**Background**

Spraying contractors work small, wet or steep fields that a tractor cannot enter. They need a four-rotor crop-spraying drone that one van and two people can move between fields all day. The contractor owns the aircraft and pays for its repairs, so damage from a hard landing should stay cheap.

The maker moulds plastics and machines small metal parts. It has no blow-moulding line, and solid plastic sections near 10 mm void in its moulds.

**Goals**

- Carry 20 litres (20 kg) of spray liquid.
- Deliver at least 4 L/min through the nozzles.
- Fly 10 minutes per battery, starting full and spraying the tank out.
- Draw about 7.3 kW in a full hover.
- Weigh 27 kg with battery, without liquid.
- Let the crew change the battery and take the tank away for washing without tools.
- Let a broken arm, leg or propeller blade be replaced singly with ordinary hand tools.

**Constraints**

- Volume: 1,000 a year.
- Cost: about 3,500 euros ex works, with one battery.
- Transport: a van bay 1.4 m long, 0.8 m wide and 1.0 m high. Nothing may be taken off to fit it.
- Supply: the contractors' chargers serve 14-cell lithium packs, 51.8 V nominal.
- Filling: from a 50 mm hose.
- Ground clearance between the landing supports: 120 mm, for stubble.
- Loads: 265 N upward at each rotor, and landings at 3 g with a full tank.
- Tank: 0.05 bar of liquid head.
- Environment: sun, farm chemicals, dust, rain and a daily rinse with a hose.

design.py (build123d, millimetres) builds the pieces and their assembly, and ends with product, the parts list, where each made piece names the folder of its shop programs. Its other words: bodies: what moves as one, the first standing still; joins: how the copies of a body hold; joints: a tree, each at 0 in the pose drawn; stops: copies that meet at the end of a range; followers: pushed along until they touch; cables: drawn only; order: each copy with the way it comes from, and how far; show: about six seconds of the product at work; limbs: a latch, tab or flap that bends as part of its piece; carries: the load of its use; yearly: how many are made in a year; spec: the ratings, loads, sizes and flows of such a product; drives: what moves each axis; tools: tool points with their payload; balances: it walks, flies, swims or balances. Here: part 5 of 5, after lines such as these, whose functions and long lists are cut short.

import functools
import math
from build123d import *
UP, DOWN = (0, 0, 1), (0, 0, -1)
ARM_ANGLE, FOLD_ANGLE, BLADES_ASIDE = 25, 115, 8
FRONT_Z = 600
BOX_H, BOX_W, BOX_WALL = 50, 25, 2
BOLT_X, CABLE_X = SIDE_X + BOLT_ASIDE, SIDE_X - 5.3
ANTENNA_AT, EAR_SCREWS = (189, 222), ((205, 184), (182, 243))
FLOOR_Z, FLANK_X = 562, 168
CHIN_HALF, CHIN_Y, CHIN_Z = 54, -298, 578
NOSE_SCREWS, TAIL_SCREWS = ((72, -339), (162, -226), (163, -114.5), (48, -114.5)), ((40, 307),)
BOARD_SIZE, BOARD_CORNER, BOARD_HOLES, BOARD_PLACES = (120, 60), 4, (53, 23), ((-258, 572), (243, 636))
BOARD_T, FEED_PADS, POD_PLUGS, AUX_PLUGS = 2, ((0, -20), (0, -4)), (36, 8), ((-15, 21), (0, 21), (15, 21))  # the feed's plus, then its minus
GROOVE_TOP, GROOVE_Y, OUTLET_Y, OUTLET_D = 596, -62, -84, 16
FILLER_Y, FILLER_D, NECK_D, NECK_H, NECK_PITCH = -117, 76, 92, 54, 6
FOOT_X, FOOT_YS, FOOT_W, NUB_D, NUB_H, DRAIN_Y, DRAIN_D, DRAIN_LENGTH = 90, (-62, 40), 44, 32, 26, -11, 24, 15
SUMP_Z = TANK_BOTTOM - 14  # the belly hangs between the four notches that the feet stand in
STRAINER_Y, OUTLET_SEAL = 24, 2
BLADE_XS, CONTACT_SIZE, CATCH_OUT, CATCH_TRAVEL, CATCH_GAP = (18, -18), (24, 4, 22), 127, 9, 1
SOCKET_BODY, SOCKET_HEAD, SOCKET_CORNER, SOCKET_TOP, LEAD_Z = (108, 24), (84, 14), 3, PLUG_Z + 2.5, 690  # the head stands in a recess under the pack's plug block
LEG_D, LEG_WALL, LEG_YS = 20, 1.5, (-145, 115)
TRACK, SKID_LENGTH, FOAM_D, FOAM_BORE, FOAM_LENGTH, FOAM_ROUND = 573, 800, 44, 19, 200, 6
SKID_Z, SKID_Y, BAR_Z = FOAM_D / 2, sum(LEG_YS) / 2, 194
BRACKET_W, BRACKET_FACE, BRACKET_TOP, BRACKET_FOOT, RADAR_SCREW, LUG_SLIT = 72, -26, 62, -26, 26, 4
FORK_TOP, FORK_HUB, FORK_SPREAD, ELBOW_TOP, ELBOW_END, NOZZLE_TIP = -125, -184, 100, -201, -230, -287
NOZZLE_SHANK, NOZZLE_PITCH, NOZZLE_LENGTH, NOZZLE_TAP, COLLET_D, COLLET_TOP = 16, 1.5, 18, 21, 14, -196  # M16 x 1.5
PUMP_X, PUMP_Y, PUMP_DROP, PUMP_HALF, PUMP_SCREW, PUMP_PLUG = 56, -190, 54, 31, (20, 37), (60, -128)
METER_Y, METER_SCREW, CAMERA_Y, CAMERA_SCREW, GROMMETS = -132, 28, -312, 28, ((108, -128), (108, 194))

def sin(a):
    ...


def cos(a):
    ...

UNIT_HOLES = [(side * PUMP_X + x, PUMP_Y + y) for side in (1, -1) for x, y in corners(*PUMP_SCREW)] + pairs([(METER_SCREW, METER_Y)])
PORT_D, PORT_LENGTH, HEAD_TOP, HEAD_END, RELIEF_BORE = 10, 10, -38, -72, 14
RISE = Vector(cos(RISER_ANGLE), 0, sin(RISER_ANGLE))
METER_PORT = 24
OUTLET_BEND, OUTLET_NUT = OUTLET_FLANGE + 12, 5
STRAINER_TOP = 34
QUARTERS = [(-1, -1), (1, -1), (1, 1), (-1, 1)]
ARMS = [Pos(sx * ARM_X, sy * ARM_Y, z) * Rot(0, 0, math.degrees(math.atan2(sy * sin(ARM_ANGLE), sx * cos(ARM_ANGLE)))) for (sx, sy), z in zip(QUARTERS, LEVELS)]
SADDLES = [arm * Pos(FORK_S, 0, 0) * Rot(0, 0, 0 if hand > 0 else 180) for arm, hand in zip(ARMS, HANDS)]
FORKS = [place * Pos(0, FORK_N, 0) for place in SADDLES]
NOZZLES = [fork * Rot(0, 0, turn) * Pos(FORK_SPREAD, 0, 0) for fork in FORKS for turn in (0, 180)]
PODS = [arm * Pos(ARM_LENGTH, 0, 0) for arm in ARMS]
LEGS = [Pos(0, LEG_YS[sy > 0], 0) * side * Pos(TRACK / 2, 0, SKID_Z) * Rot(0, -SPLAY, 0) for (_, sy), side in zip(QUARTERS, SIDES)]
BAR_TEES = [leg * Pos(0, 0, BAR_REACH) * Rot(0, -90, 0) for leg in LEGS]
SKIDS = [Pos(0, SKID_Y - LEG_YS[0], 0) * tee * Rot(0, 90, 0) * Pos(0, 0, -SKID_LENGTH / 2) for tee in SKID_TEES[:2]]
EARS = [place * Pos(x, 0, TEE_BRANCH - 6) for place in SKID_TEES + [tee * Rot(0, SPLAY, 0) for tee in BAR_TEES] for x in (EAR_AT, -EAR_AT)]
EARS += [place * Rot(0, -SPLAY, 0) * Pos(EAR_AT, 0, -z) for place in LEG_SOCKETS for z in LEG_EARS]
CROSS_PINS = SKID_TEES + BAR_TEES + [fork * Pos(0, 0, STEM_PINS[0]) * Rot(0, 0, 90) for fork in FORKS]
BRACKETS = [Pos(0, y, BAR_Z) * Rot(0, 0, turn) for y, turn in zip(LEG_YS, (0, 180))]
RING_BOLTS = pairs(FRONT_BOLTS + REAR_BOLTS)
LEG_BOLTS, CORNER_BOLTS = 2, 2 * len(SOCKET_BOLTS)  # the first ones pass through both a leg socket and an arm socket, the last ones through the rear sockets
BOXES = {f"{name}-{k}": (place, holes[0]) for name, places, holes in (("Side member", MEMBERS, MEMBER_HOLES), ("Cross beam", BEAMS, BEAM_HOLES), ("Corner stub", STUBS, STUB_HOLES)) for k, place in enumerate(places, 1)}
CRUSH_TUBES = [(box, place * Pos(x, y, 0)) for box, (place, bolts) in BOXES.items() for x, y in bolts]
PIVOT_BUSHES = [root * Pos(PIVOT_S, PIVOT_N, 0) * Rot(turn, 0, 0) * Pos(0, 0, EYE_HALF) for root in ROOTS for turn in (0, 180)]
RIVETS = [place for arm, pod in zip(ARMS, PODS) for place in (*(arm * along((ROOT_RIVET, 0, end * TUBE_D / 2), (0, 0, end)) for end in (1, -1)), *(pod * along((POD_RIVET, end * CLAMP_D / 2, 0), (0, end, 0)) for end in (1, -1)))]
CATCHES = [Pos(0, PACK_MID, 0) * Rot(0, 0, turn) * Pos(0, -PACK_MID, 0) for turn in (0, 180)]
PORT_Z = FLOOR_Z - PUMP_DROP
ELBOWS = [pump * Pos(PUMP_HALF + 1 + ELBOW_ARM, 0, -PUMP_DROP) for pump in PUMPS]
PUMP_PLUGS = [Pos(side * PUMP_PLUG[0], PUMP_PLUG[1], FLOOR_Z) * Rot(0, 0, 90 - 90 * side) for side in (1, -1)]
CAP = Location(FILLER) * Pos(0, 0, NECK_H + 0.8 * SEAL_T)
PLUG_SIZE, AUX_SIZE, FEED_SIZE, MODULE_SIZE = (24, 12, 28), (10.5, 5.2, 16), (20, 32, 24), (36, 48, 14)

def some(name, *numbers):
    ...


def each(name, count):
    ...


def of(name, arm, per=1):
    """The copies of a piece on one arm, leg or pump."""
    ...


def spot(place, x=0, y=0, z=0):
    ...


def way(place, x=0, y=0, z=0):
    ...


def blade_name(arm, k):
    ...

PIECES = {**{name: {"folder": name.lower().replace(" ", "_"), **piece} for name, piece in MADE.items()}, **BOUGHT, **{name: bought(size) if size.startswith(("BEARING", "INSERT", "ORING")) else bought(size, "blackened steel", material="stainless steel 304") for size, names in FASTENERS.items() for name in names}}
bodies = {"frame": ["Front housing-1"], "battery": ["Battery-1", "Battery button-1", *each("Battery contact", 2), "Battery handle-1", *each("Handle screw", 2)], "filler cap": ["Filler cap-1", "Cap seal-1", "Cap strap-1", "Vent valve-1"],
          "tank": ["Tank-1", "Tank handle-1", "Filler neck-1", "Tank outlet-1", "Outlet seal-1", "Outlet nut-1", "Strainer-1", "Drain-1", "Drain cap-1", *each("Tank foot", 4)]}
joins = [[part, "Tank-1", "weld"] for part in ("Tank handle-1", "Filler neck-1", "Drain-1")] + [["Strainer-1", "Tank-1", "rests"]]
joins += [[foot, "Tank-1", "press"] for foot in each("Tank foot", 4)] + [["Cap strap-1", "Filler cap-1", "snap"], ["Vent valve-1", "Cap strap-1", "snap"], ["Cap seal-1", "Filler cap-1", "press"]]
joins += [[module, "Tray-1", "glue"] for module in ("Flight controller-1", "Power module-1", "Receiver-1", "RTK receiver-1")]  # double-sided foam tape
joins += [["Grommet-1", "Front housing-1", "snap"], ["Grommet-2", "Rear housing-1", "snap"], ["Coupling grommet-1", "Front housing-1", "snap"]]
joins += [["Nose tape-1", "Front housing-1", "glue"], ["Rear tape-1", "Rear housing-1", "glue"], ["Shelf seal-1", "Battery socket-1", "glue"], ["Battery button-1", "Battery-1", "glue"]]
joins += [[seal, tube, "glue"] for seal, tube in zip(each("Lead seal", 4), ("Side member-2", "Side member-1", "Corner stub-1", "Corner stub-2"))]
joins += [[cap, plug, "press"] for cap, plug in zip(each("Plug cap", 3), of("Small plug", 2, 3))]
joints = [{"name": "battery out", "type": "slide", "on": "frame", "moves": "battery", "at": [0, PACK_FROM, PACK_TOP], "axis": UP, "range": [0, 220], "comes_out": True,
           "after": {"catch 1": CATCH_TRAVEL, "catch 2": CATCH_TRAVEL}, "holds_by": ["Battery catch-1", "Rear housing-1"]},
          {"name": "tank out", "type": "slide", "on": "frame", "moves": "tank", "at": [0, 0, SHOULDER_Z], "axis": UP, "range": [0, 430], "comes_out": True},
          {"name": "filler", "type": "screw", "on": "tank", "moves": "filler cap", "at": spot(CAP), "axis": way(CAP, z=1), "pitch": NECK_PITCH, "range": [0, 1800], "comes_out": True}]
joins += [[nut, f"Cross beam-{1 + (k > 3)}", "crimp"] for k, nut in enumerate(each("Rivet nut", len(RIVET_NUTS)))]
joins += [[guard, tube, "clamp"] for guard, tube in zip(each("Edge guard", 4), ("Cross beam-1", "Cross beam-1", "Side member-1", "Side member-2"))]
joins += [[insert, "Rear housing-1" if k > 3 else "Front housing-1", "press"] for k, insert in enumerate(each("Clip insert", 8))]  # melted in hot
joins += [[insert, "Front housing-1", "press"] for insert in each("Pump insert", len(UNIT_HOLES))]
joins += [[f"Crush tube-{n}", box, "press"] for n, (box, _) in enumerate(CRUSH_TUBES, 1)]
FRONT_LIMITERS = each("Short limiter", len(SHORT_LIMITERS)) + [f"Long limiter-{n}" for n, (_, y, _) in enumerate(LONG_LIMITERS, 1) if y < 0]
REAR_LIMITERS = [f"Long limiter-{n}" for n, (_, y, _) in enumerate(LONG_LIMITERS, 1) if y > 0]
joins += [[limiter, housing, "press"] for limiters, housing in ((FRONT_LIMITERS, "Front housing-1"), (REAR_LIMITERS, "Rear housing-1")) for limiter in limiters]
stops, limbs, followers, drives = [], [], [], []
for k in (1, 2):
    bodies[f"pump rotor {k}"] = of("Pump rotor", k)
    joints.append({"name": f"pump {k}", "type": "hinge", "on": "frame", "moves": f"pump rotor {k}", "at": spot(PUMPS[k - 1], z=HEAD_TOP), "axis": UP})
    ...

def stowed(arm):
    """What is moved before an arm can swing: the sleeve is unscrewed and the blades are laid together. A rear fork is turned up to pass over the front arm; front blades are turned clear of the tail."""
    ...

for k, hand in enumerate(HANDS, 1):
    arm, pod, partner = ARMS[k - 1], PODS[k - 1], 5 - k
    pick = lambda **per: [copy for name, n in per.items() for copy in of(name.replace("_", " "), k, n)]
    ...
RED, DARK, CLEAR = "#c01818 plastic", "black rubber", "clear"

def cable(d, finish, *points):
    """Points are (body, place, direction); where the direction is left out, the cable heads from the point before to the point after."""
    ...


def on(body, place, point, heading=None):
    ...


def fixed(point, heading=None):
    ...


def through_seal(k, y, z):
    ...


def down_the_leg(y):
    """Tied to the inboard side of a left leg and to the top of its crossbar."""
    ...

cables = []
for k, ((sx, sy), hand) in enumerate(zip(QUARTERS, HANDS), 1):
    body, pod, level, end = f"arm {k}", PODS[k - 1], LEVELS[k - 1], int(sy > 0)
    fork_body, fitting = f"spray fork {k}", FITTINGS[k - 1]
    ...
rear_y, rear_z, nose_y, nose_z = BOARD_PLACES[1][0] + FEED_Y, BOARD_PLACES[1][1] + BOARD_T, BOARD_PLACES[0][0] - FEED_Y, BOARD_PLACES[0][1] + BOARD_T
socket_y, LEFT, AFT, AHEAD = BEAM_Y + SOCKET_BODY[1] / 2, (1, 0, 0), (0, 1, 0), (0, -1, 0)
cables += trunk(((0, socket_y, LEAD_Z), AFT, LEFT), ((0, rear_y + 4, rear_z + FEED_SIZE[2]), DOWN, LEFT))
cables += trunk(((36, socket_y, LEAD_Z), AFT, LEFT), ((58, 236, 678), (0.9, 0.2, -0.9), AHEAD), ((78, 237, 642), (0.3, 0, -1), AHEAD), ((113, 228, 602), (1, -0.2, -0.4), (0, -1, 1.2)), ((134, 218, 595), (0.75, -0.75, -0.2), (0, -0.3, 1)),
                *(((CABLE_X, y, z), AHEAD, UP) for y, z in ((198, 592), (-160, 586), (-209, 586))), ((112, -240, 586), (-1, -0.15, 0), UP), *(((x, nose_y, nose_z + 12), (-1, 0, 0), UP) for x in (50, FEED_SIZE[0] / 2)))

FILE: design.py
cables.append(cable(3, DARK, fixed((-40, socket_y, LEAD_Z), AFT), fixed((-62, 230, 680)), fixed((-82, 230, 640)), fixed((-118, 222, 608), (-1, -0.2, 0)), *(fixed((-CABLE_X, y, 608), AHEAD) for y in (200, -201)),
                    fixed((-128, -215, 608), LEFT), fixed((-98, -213, 609), (1, 0.05, 0.2)), fixed((-85, -211, 630)), fixed((-64, -196, 640), LEFT), fixed((-27, -196, 640), LEFT)))  # the pack's CAN lead
for sx in (1, -1):
    aux_y, aux_top, plug = BOARD_PLACES[0][0] - AUX_PLUGS[0][1], nose_z + AUX_SIZE[2], PUMP_PLUGS[sx < 0]
    cables.append(cable(4, DARK, fixed((sx * 15, aux_y, aux_top), UP), fixed((sx * 17, aux_y + 24, aux_top + 24), (0, 1, 0)), fixed((sx * 19, -228, 592)), *(fixed((sx * 19, y, 571.5), (0, 1, 0)) for y in (-207, -182)), fixed((sx * 22, -160, 582)), fixed((sx * 42, -136, 594), (sx, 0.5, 0)), on("frame", plug, (0, 0, 11), DOWN)))
    cables.append(cable(2, DARK, on("frame", plug, (3.5, 0, 11), UP), fixed((sx * 62, -124, 622), UP), fixed((sx * 18, -144, 640), (0, -1, 0)), fixed((sx * 18, -158, 640), (0, -1, 0))))
    cables.append(cable(4, DARK, on("frame", plug, (12, 0, -16), (1, 0, 0)), fixed((sx * 92, -148, 544), (0, -1, 0)), fixed((sx * (PUMP_X + 28 * cos(40)), PUMP_Y + 28 * sin(40), 542), (-sx * cos(40), -sin(40), 0))))
    mast_x, mast_y = sx * ANTENNA_AT[0], -ANTENNA_AT[1]
    over = [fixed((70, -206, 662)), fixed((0, -176, 660)), fixed((-46, -162, 641), DOWN)] if sx > 0 else [fixed((-84, -200, 660)), fixed((-66, -178, 641), DOWN)]
    cables.append(cable(1.8, DARK, fixed((mast_x, mast_y, 695), DOWN), fixed((mast_x, mast_y, 618), DOWN), *through_seal(1 + (sx > 0), 0, 3.1), fixed((sx * 138, -230, 612)), fixed((sx * 114, -240, 624)), *over))

cables += [
    cable(4, RED, fixed((0, aux_y, aux_top), UP), fixed((8, -276, 618)), fixed((20, -258, 636)), fixed((38, -244, 635), (1, 0, 0))),  # to the power module
    cable(3, DARK, fixed((38, -222, 635), (-1, 0, 0)), fixed((27, -222, 635), (-1, 0, 0))),  # power module to flight controller
    cable(3, DARK, fixed((-38, -222, 635), (1, 0, 0)), fixed((-27, -222, 635), (1, 0, 0))),  # receiver to flight controller
    cable(3, DARK, fixed((-38, -176, 633), (1, 0, 0)), fixed((-27, -176, 633), (1, 0, 0))),  # RTK receiver to flight controller
    cable(4, DARK, fixed((0, CAMERA_Y, CHIN_Z), UP), fixed((-4, -304, 620)), fixed((-18, -262, 638)), fixed((-38, -244, 635), (-1, 0, 0))),  # camera to receiver
    cable(3, DARK, fixed((0, METER_Y, FLOOR_Z), UP), fixed((0, -125, 626), UP), fixed((0, -145, 640), (0, -1, 0)), fixed((0, -158, 640), (0, -1, 0))),  # flow meter
    cable(4, DARK, fixed((27, -163, 633), (1, 0, 0)), fixed((84, -142, 634)), fixed((*GROMMETS[0], 596), DOWN), fixed((*GROMMETS[0], 552), DOWN), fixed((120, -130, 530)), fixed((138, -140, 506)), *down_the_leg(LEG_YS[0]), fixed((38, -175, 216), (-1, 0, 0))),  # front radar
    cable(4, DARK, fixed((38, -175, 200), (1, 0, 0)), fixed((70, -162, 180), (0, 0.5, -1)), fixed((50, -145, BAR_Z + BRACKET_FOOT - 4.5), (-1, 0, 0))),  # on to the terrain radar
    cable(4, DARK, fixed((27, -175, 633), (1, 0, 0)), fixed((66, -180, 642)), fixed((85, -200, 638)), fixed((90, -216, 614)), fixed((128, -215, 608), (1, 0, 0)), fixed((CABLE_X, -201, 608), (0, 1, 0)), fixed((CABLE_X, 200, 608), (0, 1, 0)), fixed((128, 214, 608), (-1, 0, 0)), fixed((112, 204, 596)),
          fixed((*GROMMETS[1], 574), DOWN), fixed((*GROMMETS[1], 552), DOWN), fixed((128, 182, 530)), fixed((138, 136, 508)), *down_the_leg(LEG_YS[1]), fixed((38, 145, 216), (-1, 0, 0))),  # rear radar
    cable(12, CLEAR, fixed((0, OUTLET_Y - 6, PORT_Z), (0, -1, 0)), fixed((0, METER_Y + METER_PORT - 10, PORT_Z), (0, -1, 0))),  # tank to flow meter
    cable(12, CLEAR, fixed((0, METER_Y - METER_PORT + 10, PORT_Z), (0, -1, 0)), fixed((0, PUMP_Y + 11, PORT_Z), (0, -1, 0))),  # flow meter to pumps
    cable(12, CLEAR, *(("tank", (0, y, OUTLET_BEND), (0, 1, 0)) for y in (OUTLET_Y + 13, STRAINER_Y - 50)), *(("tank", (0, STRAINER_Y, z), DOWN) for z in (OUTLET_BEND - 50, SUMP_Z + STRAINER_TOP - 10))),  # dip tube
]


# Order of assembly

def put(copies, come, travel):
    return {"put": [copies] if isinstance(copies, str) else copies, "from": list(come), "travel": travel}


def by_path(copies, *moves):
    return {"put": [copies] if isinstance(copies, str) else copies, "path": [list(move) for move in moves]}


def group(name, first, *steps):
    return {"group": name, "steps": [{"put": [first] if isinstance(first, str) else first}, *steps]}


def bolt(screws, nuts, place, axis, length):
    return [put(screws, way(place, *axis), length + 10), put(nuts, way(place, *(-v for v in axis)), 20)]


def clips(*numbers):
    steps = []
    for k in numbers:
        sx = QUARTERS[k - 1][0]
        steps += [put(of("Clip insert", k, 2), (sx, 0, 0), 20), put(f"Arm clip-{k}", (sx, 0, 0), 30), put(of("Clip screw", k, 2), (sx, 0, 0), 90)]
    return steps


def ear_bolts(first, count):
    return bolt(some("Clamp screw", *range(first, first + count)), some("Clamp nut", *range(first, first + count)), EARS[first - 1], (0, 1, 0), 16)


def cross_bolt(k):
    return bolt(f"Cross screw-{k}", f"Cross nut-{k}", CROSS_PINS[k - 1], (0, 1, 0), 35)


def ladder(end):
    """A crossbar with its radar, two legs and their sockets."""
    bracket, steps = BRACKETS[end - 1], []
    for k in (2 * end - 1, 2 * end):
        steps += [put(f"Bar tee A-{k}", way(BAR_TEES[k - 1], y=1), 25), put(f"Leg-{k}", way(BAR_TEES[k - 1], y=-1), 25), put(f"Bar tee B-{k}", way(BAR_TEES[k - 1], y=-1), 25), put(f"Leg socket-{k}", way(LEGS[k - 1], z=1), 70), put(of("Flange limiter", k, 2), UP, 15), *cross_bolt(4 + k), *ear_bolts(7 + 2 * k, 2), *ear_bolts(15 + 2 * k, 2)]
    below = [put("Terrain radar-1", DOWN, 30), put(each("Terrain screw", 2), UP, 100)] if end == 1 else []
    return group(f"legs {end}", f"Crossbar-{end}", put(f"Radar bracket-{end}", (1, 0, 0), 280), *bolt(of("Bracket screw", end, 2), of("Bracket nut", end, 2), bracket, UP, 16), *below,
                 put(f"Obstacle radar-{end}", way(bracket, y=-1), 40), put(of("Radar screw", end, 4), way(bracket, y=1), 60), *steps)


def runner(k):
    """A skid with its tees and sleeves, pushed onto two legs."""
    rear = 5 - k
    steps = [put(f"Skid tee-{k}", (0, -1, 0), 310), put(f"Skid tee-{rear}", (0, 1, 0), 310), *cross_bolt(k), *cross_bolt(rear)]
    steps += [put(sleeve, way(SKIDS[k - 1], z=end), FOAM_LENGTH + 10) for sleeve, end in zip(of("Skid sleeve", k, 2), (-1, 1))]
    return [group(f"skid {k}", f"Skid-{k}", *steps), put(f"@skid {k}", way(LEGS[k - 1], z=-1), 45), *ear_bolts(2 * k - 1, 2), *ear_bolts(2 * rear - 1, 2)]


def arm_steps(k):
    one = lambda name: f"{name}-{k}"
    out, inward, beside = way(ARMS[k - 1], 1), way(ARMS[k - 1], -1), way(SADDLES[k - 1], y=1)
    lower, upper = ([f"Bearing outer ring-{n}", f"Bearing inner ring-{n}"] for n in (2 * k - 1, 2 * k))
    blades, washers = [blade_name(k, 1), blade_name(k, 2)], of("Blade washer", k, 4)
    return [
        group(f"bell {k}", one("Motor bell"), put(one("Motor shaft"), UP, 50), put(one("Magnet ring"), DOWN, 45)),
        group(f"motor {k}", one("Motor base"), put(upper, DOWN, 40), put(one("Bearing spacer"), DOWN, 30), put(one("Shaft spacer"), DOWN, 30), put(lower, DOWN, 20), put([one("Stator"), one("Winding")], UP, 35), put(f"@bell {k}", UP, 45), put(one("Shaft washer"), DOWN, 10), put(one("Shaft screw"), DOWN, 25)),
        group(f"pod {k}", one("Pod clamp"), put(one("Arm lamp"), out, 20), put(one("Lamp cover"), out, 25), put(one("Speed controller"), UP, 20), put(one("Controller case"), UP, 30), put(of("Case screw", k, 2), UP, 45), put(f"@motor {k}", UP, 30), put(of("Base screw", k, 4), DOWN, 100)),
        group(f"fork {k}", one("Spray fork"), put(of("Nozzle", k, 2), DOWN, 30), put(of("Nozzle cap", k, 2), DOWN, 15), put(one("Fork stem"), UP, 45), put(one("Fork fitting"), beside, 20), *bolt(one("Fork screw"), one("Fork nut"), FORKS[k - 1], (0, 1, 0), 45), put(one("Stem knuckle"), UP, 45), *cross_bolt(8 + k)),
        group(f"sleeve {k}", one("Lock sleeve"), put(one("Sleeve O-ring"), out, 10)),
        group(f"arm {k}", one("Arm tube"), put(one("Arm root"), inward, 70), *(put(f"Pivot bush-{n}", way(PIVOT_BUSHES[n - 1], z=1), 20) for n in (2 * k - 1, 2 * k)), put(f"@sleeve {k}", out, 745), put(one("Hose clip"), out, 450),
              put(f"@pod {k}", out, 110), put(of("Pod screw", k, 2), way(PODS[k - 1], y=1), 45), *(put(f"Tube rivet-{n}", way(RIVETS[n - 1], z=1), 25) for n in range(4 * k - 3, 4 * k + 1)),
              put(one("Fork bracket"), DOWN, 40), put(one("Clamp cap"), UP, 30), *bolt(of("Saddle screw", k, 4), of("Saddle nut", k, 4), SADDLES[k - 1], DOWN, 14),
              put(f"@fork {k}", DOWN, 40), put(one("Hinge screw"), way(FORKS[k - 1], 1), 55), *(put(copy, way(FORKS[k - 1], -1), 20) for copy in of("Hinge spring", k, 2) + [one("Hinge nut")])),
        put(f"@arm {k}", out, 75), put(one("Pivot pin"), UP, 65), put(one("Pivot nut"), DOWN, 20), put(one("Pivot screw"), UP, 75),
        put(one("Propeller hub"), UP, 20), put(of("Hub screw", k, 4), UP, 30), put(of("Blade bush", k, 2), UP, 20), put(of("Blade spring", k, 2), UP, 20), put(washers[::2], UP, 20), put(blades, UP, 20), put(washers[1::2], UP, 20), put(one("Hub plate"), UP, 15), put(of("Blade screw", k, 2), UP, 30)]


def stiffened(box, *more):
    """A box tube with its crush tubes pressed in."""
    tubes = [f"Crush tube-{n}" for n, (owner, _) in enumerate(CRUSH_TUBES, 1) if owner == box]
    return group(box.lower().replace("-", " "), box, put(tubes, way(BOXES[box][0], z=1), BOX_H + 5), *more)


def front_socket(k, mast):
    """With its antenna post, whose nut goes in between the cheeks, and its seal."""
    sx = QUARTERS[k - 1][0]
    return [group(f"socket {k}", f"Arm socket-{k}", put(f"Antenna post-{mast}", UP, 20), by_path(f"Antenna nut-{mast}", (0, 0, -12), (-sx * 120, 0, 0)), put(f"Lead seal-{k}", (-sx, 0, 0), 85)), put(f"@socket {k}", (sx, 0, 0), 95)]


def outlet_steps(k):
    rise = way(ELBOWS[k - 1], *RISE)
    return [group(f"outlet {k}", f"Outlet elbow-{k}", put(f"Riser-{k}", rise, 15), put(f"Outlet tee-{k}", rise, 15)), by_path(f"@outlet {k}", way(ELBOWS[k - 1], 14), (0, 0, -70))]


def through_filler(copies, lift, forward):
    return by_path(copies, (0, 0, lift), (0, -forward, 0), way(CAP, z=200))


def board_steps(k):
    return [group(f"board {k}", f"Power board-{k}", put(of("Motor plug", k, 2) + of("Small plug", k, 3) + of("Feed terminal", k), UP, 15)), put(f"@board {k}", UP, 170), put(of("Board screw", k, 4), UP, 160)]


order = [
    {"put": ["Front housing-1"]}, *clips(1, 2), put(FRONT_LIMITERS + each("Pump insert", len(UNIT_HOLES)) + ["Grommet-1", "Coupling grommet-1"], DOWN, 20), put("Tank coupling-1", UP, 130), put("Coupling nut-1", DOWN, 65),
    put(each("Pump plug", 2), DOWN, 20), put(each("Plug nut", 2), UP, 100),
    *(step for k in (1, 2) for step in (stiffened(f"Side member-{k}"), put(f"@side member {k}", (0, 1, 0), 140))),
    group("tail", "Rear housing-1", *clips(3, 4), put(REAR_LIMITERS + ["Grommet-2"], DOWN, 20)), put("@tail", (0, 1, 0), 130), by_path(some("Edge guard", 3, 4), (0, 8, 0), (0, 0, 130)),
    stiffened("Cross beam-1", put(each("Rivet nut", 4), UP, 20), put("Edge guard-1", (1, 0, 0), 10), put("Edge guard-2", (-1, 0, 0), 10)), put("@cross beam 1", UP, 160), *front_socket(1, 2), *front_socket(2, 1), put(each("Socket dowel", 4), UP, 150),
    stiffened("Corner stub-1"), stiffened("Corner stub-2"),
    stiffened("Cross beam-2", put(some("Rivet nut", 5, 6), UP, 20)),
    *(group(f"socket {k}", f"Arm socket-{k}", put(f"Lead seal-{k}", (-QUARTERS[k - 1][0], 0, 0), 85)) for k in (3, 4)),
    group("rear beam", "@cross beam 2", put("@socket 3", (1, 0, 0), 55), put("@socket 4", (-1, 0, 0), 55), put(some("Socket dowel", 6, 8), UP, 70), put(each("Beam bolt", 4), UP, 80), put(each("Beam nut", 4), DOWN, 20),
          put("@corner stub 1", (0, -1, 0), 70), put("@corner stub 2", (0, -1, 0), 70)), put("@rear beam", UP, 80), put(some("Socket dowel", 5, 7), UP, 80),
    ladder(1), put("@legs 1", DOWN, 30), ladder(2), put("@legs 2", DOWN, 30), put(each("Ring washer", len(RING_BOLTS)), DOWN, 20),
    put(each("Leg bolt", LEG_BOLTS) + each("Ring bolt", len(RING_BOLTS) - LEG_BOLTS - CORNER_BOLTS), DOWN, 100), put(each("Corner bolt", CORNER_BOLTS), DOWN, 150), put(each("Ring nut", len(RING_BOLTS)), UP, 110),
    *runner(1), *runner(2),
    put("Flow meter-1", DOWN, 80), put(some("Pump screw", 9, 10), DOWN, 80), put(["Pump-1", "Pump rotor-1", "Relief valve-1"], DOWN, 80), put(each("Pump screw", 4), DOWN, 80), by_path("Inlet tee-1", (-15, 0, 0), (0, 0, -40)),
    by_path(["Pump-2", "Pump rotor-2", "Relief valve-2"], (0.5 - PORT_LENGTH, 0, 0), (0, 0, -80)), put(some("Pump screw", 5, 6, 7, 8), DOWN, 80),
    *(step for k in (1, 2) for step in outlet_steps(k)),
    group("camera", "Camera-1", put(["Camera lens-1", *each("Camera lamp", 2)], (0, -1, 0), 10)), put("@camera", DOWN, 40), put(each("Camera screw", 2), UP, 150),
    *board_steps(1), *board_steps(2), put(each("Plug cap", 3), UP, 60), put("Tray-1", UP, 110), put(each("Tray screw", 4), UP, 110), put(["Flight controller-1", "Power module-1", "Receiver-1", "RTK receiver-1"], UP, 110),
    put("Battery socket-1", UP, 30), put(each("Socket screw", 2), UP, 30), put("Shelf seal-1", UP, 60),
    *(step for k in (1, 2, 3, 4) for step in arm_steps(k)),
    put("Nose tape-1", UP, 90), put("Nose cover-1", UP, 90), put(each("Nose screw", 2 * len(NOSE_SCREWS)), UP, 140), put("Rear tape-1", UP, 70), put("Rear cover-1", UP, 70), put(each("Tail screw", 2) + each("Ear screw", 4), UP, 60), put(each("Antenna", 2), UP, 20),
    group("cap", "Filler cap-1", put("Cap seal-1", way(CAP, z=-1), 30), put("Cap strap-1", way(CAP, z=1), 35), put("Vent valve-1", way(CAP, z=1), 20)),
    group("tank outlet", "Tank outlet-1", put("Outlet seal-1", DOWN, 35)),
    group("tank", "Tank-1", put("Filler neck-1", way(CAP, z=1), 20), put("Tank handle-1", UP, 30), through_filler("Strainer-1", 394, 126), through_filler("@tank outlet", 110, 24), put("Outlet nut-1", DOWN, 340),
          put("Drain-1", DOWN, 35), put("Drain cap-1", DOWN, 25), put(each("Tank foot", 4), DOWN, 35), {**put("@cap", way(CAP, z=1), 35), "lead": NECK_PITCH, "at": spot(CAP)}),
    put("@tank", UP, 520), group("battery", ["Battery-1", "Battery button-1", *each("Battery contact", 2), *each("Battery catch", 2)], put("Battery handle-1", UP, 40), put(each("Handle screw", 2), UP, 50)),
    {**put("@battery", UP, 380), "aside": {f"Battery catch-{k}": way(CATCHES[k - 1], -CATCH_TRAVEL) for k in (1, 2)}},
]

running = lambda turns: {**{f"rotor {k}": 360 * turns for k in (1, 2, 3, 4)}, "pump 1": 360 * turns, "pump 2": 360 * turns}
show = [{"move": running(6), "seconds": 3, "steady": True}, {"move": {**stowed(3), **stowed(4)}, "seconds": 0.8}, {"move": {"fold 3": FOLD_ANGLE, "fold 4": FOLD_ANGLE}, "seconds": 1},
        {"move": {**stowed(1), **stowed(2), **{f"rotor {k}": 360 * 6 - BLADES_ASIDE for k in (1, 2)}}, "seconds": 0.6},
        {"move": {"fold 1": FOLD_ANGLE, "fold 2": FOLD_ANGLE}, "seconds": 1}, {"move": {"fork 3": 0, "fork 4": 0}, "seconds": 0.4}]

product = {
    "name": "Four-rotor 20 litre crop sprayer", "yearly": 1000, "pieces": PIECES, "bodies": bodies, "joins": joins, "joints": joints, "stops": stops, "limbs": limbs, "followers": followers, "drives": drives,
    "tools": [{"on": "Tank-1", "at": [0, DRAIN_Y, FRONT_Z - 30], "payload_kg": 20}], "balances": True, "cables": cables, "order": order, "show": show,
    "carries": [{"on": ["Tank-1"], "newtons": 200}],
    "spec": {"grams": 27000,
             "size": [None, None, 868], "volts": 51.8, "watts": 7300, "run_hours": 0.17,
             "loads": [{"on": f"Propeller hub-{k}", "newtons": 265, "way": UP} for k in (1, 2, 3, 4)]  # 27 kgf of peak thrust
                      + [{"in": vented, "bar": 0.05} for vented in ("Tank-1", "Filler cap-1")],  # half a metre of water
             "flows": [{"of": "water", "bar": 0, "in": [0, OUTLET_Y + 18, OUTLET_BEND], "out": [0, OUTLET_Y - 8, PORT_Z], "bore": 8},
                       {"of": "water", "bar": 4, "in": spot(NOZZLES[0], z=COLLET_TOP - 20), "out": spot(NOZZLES[0], z=NOZZLE_TIP + 1), "bore": 1}]},
}
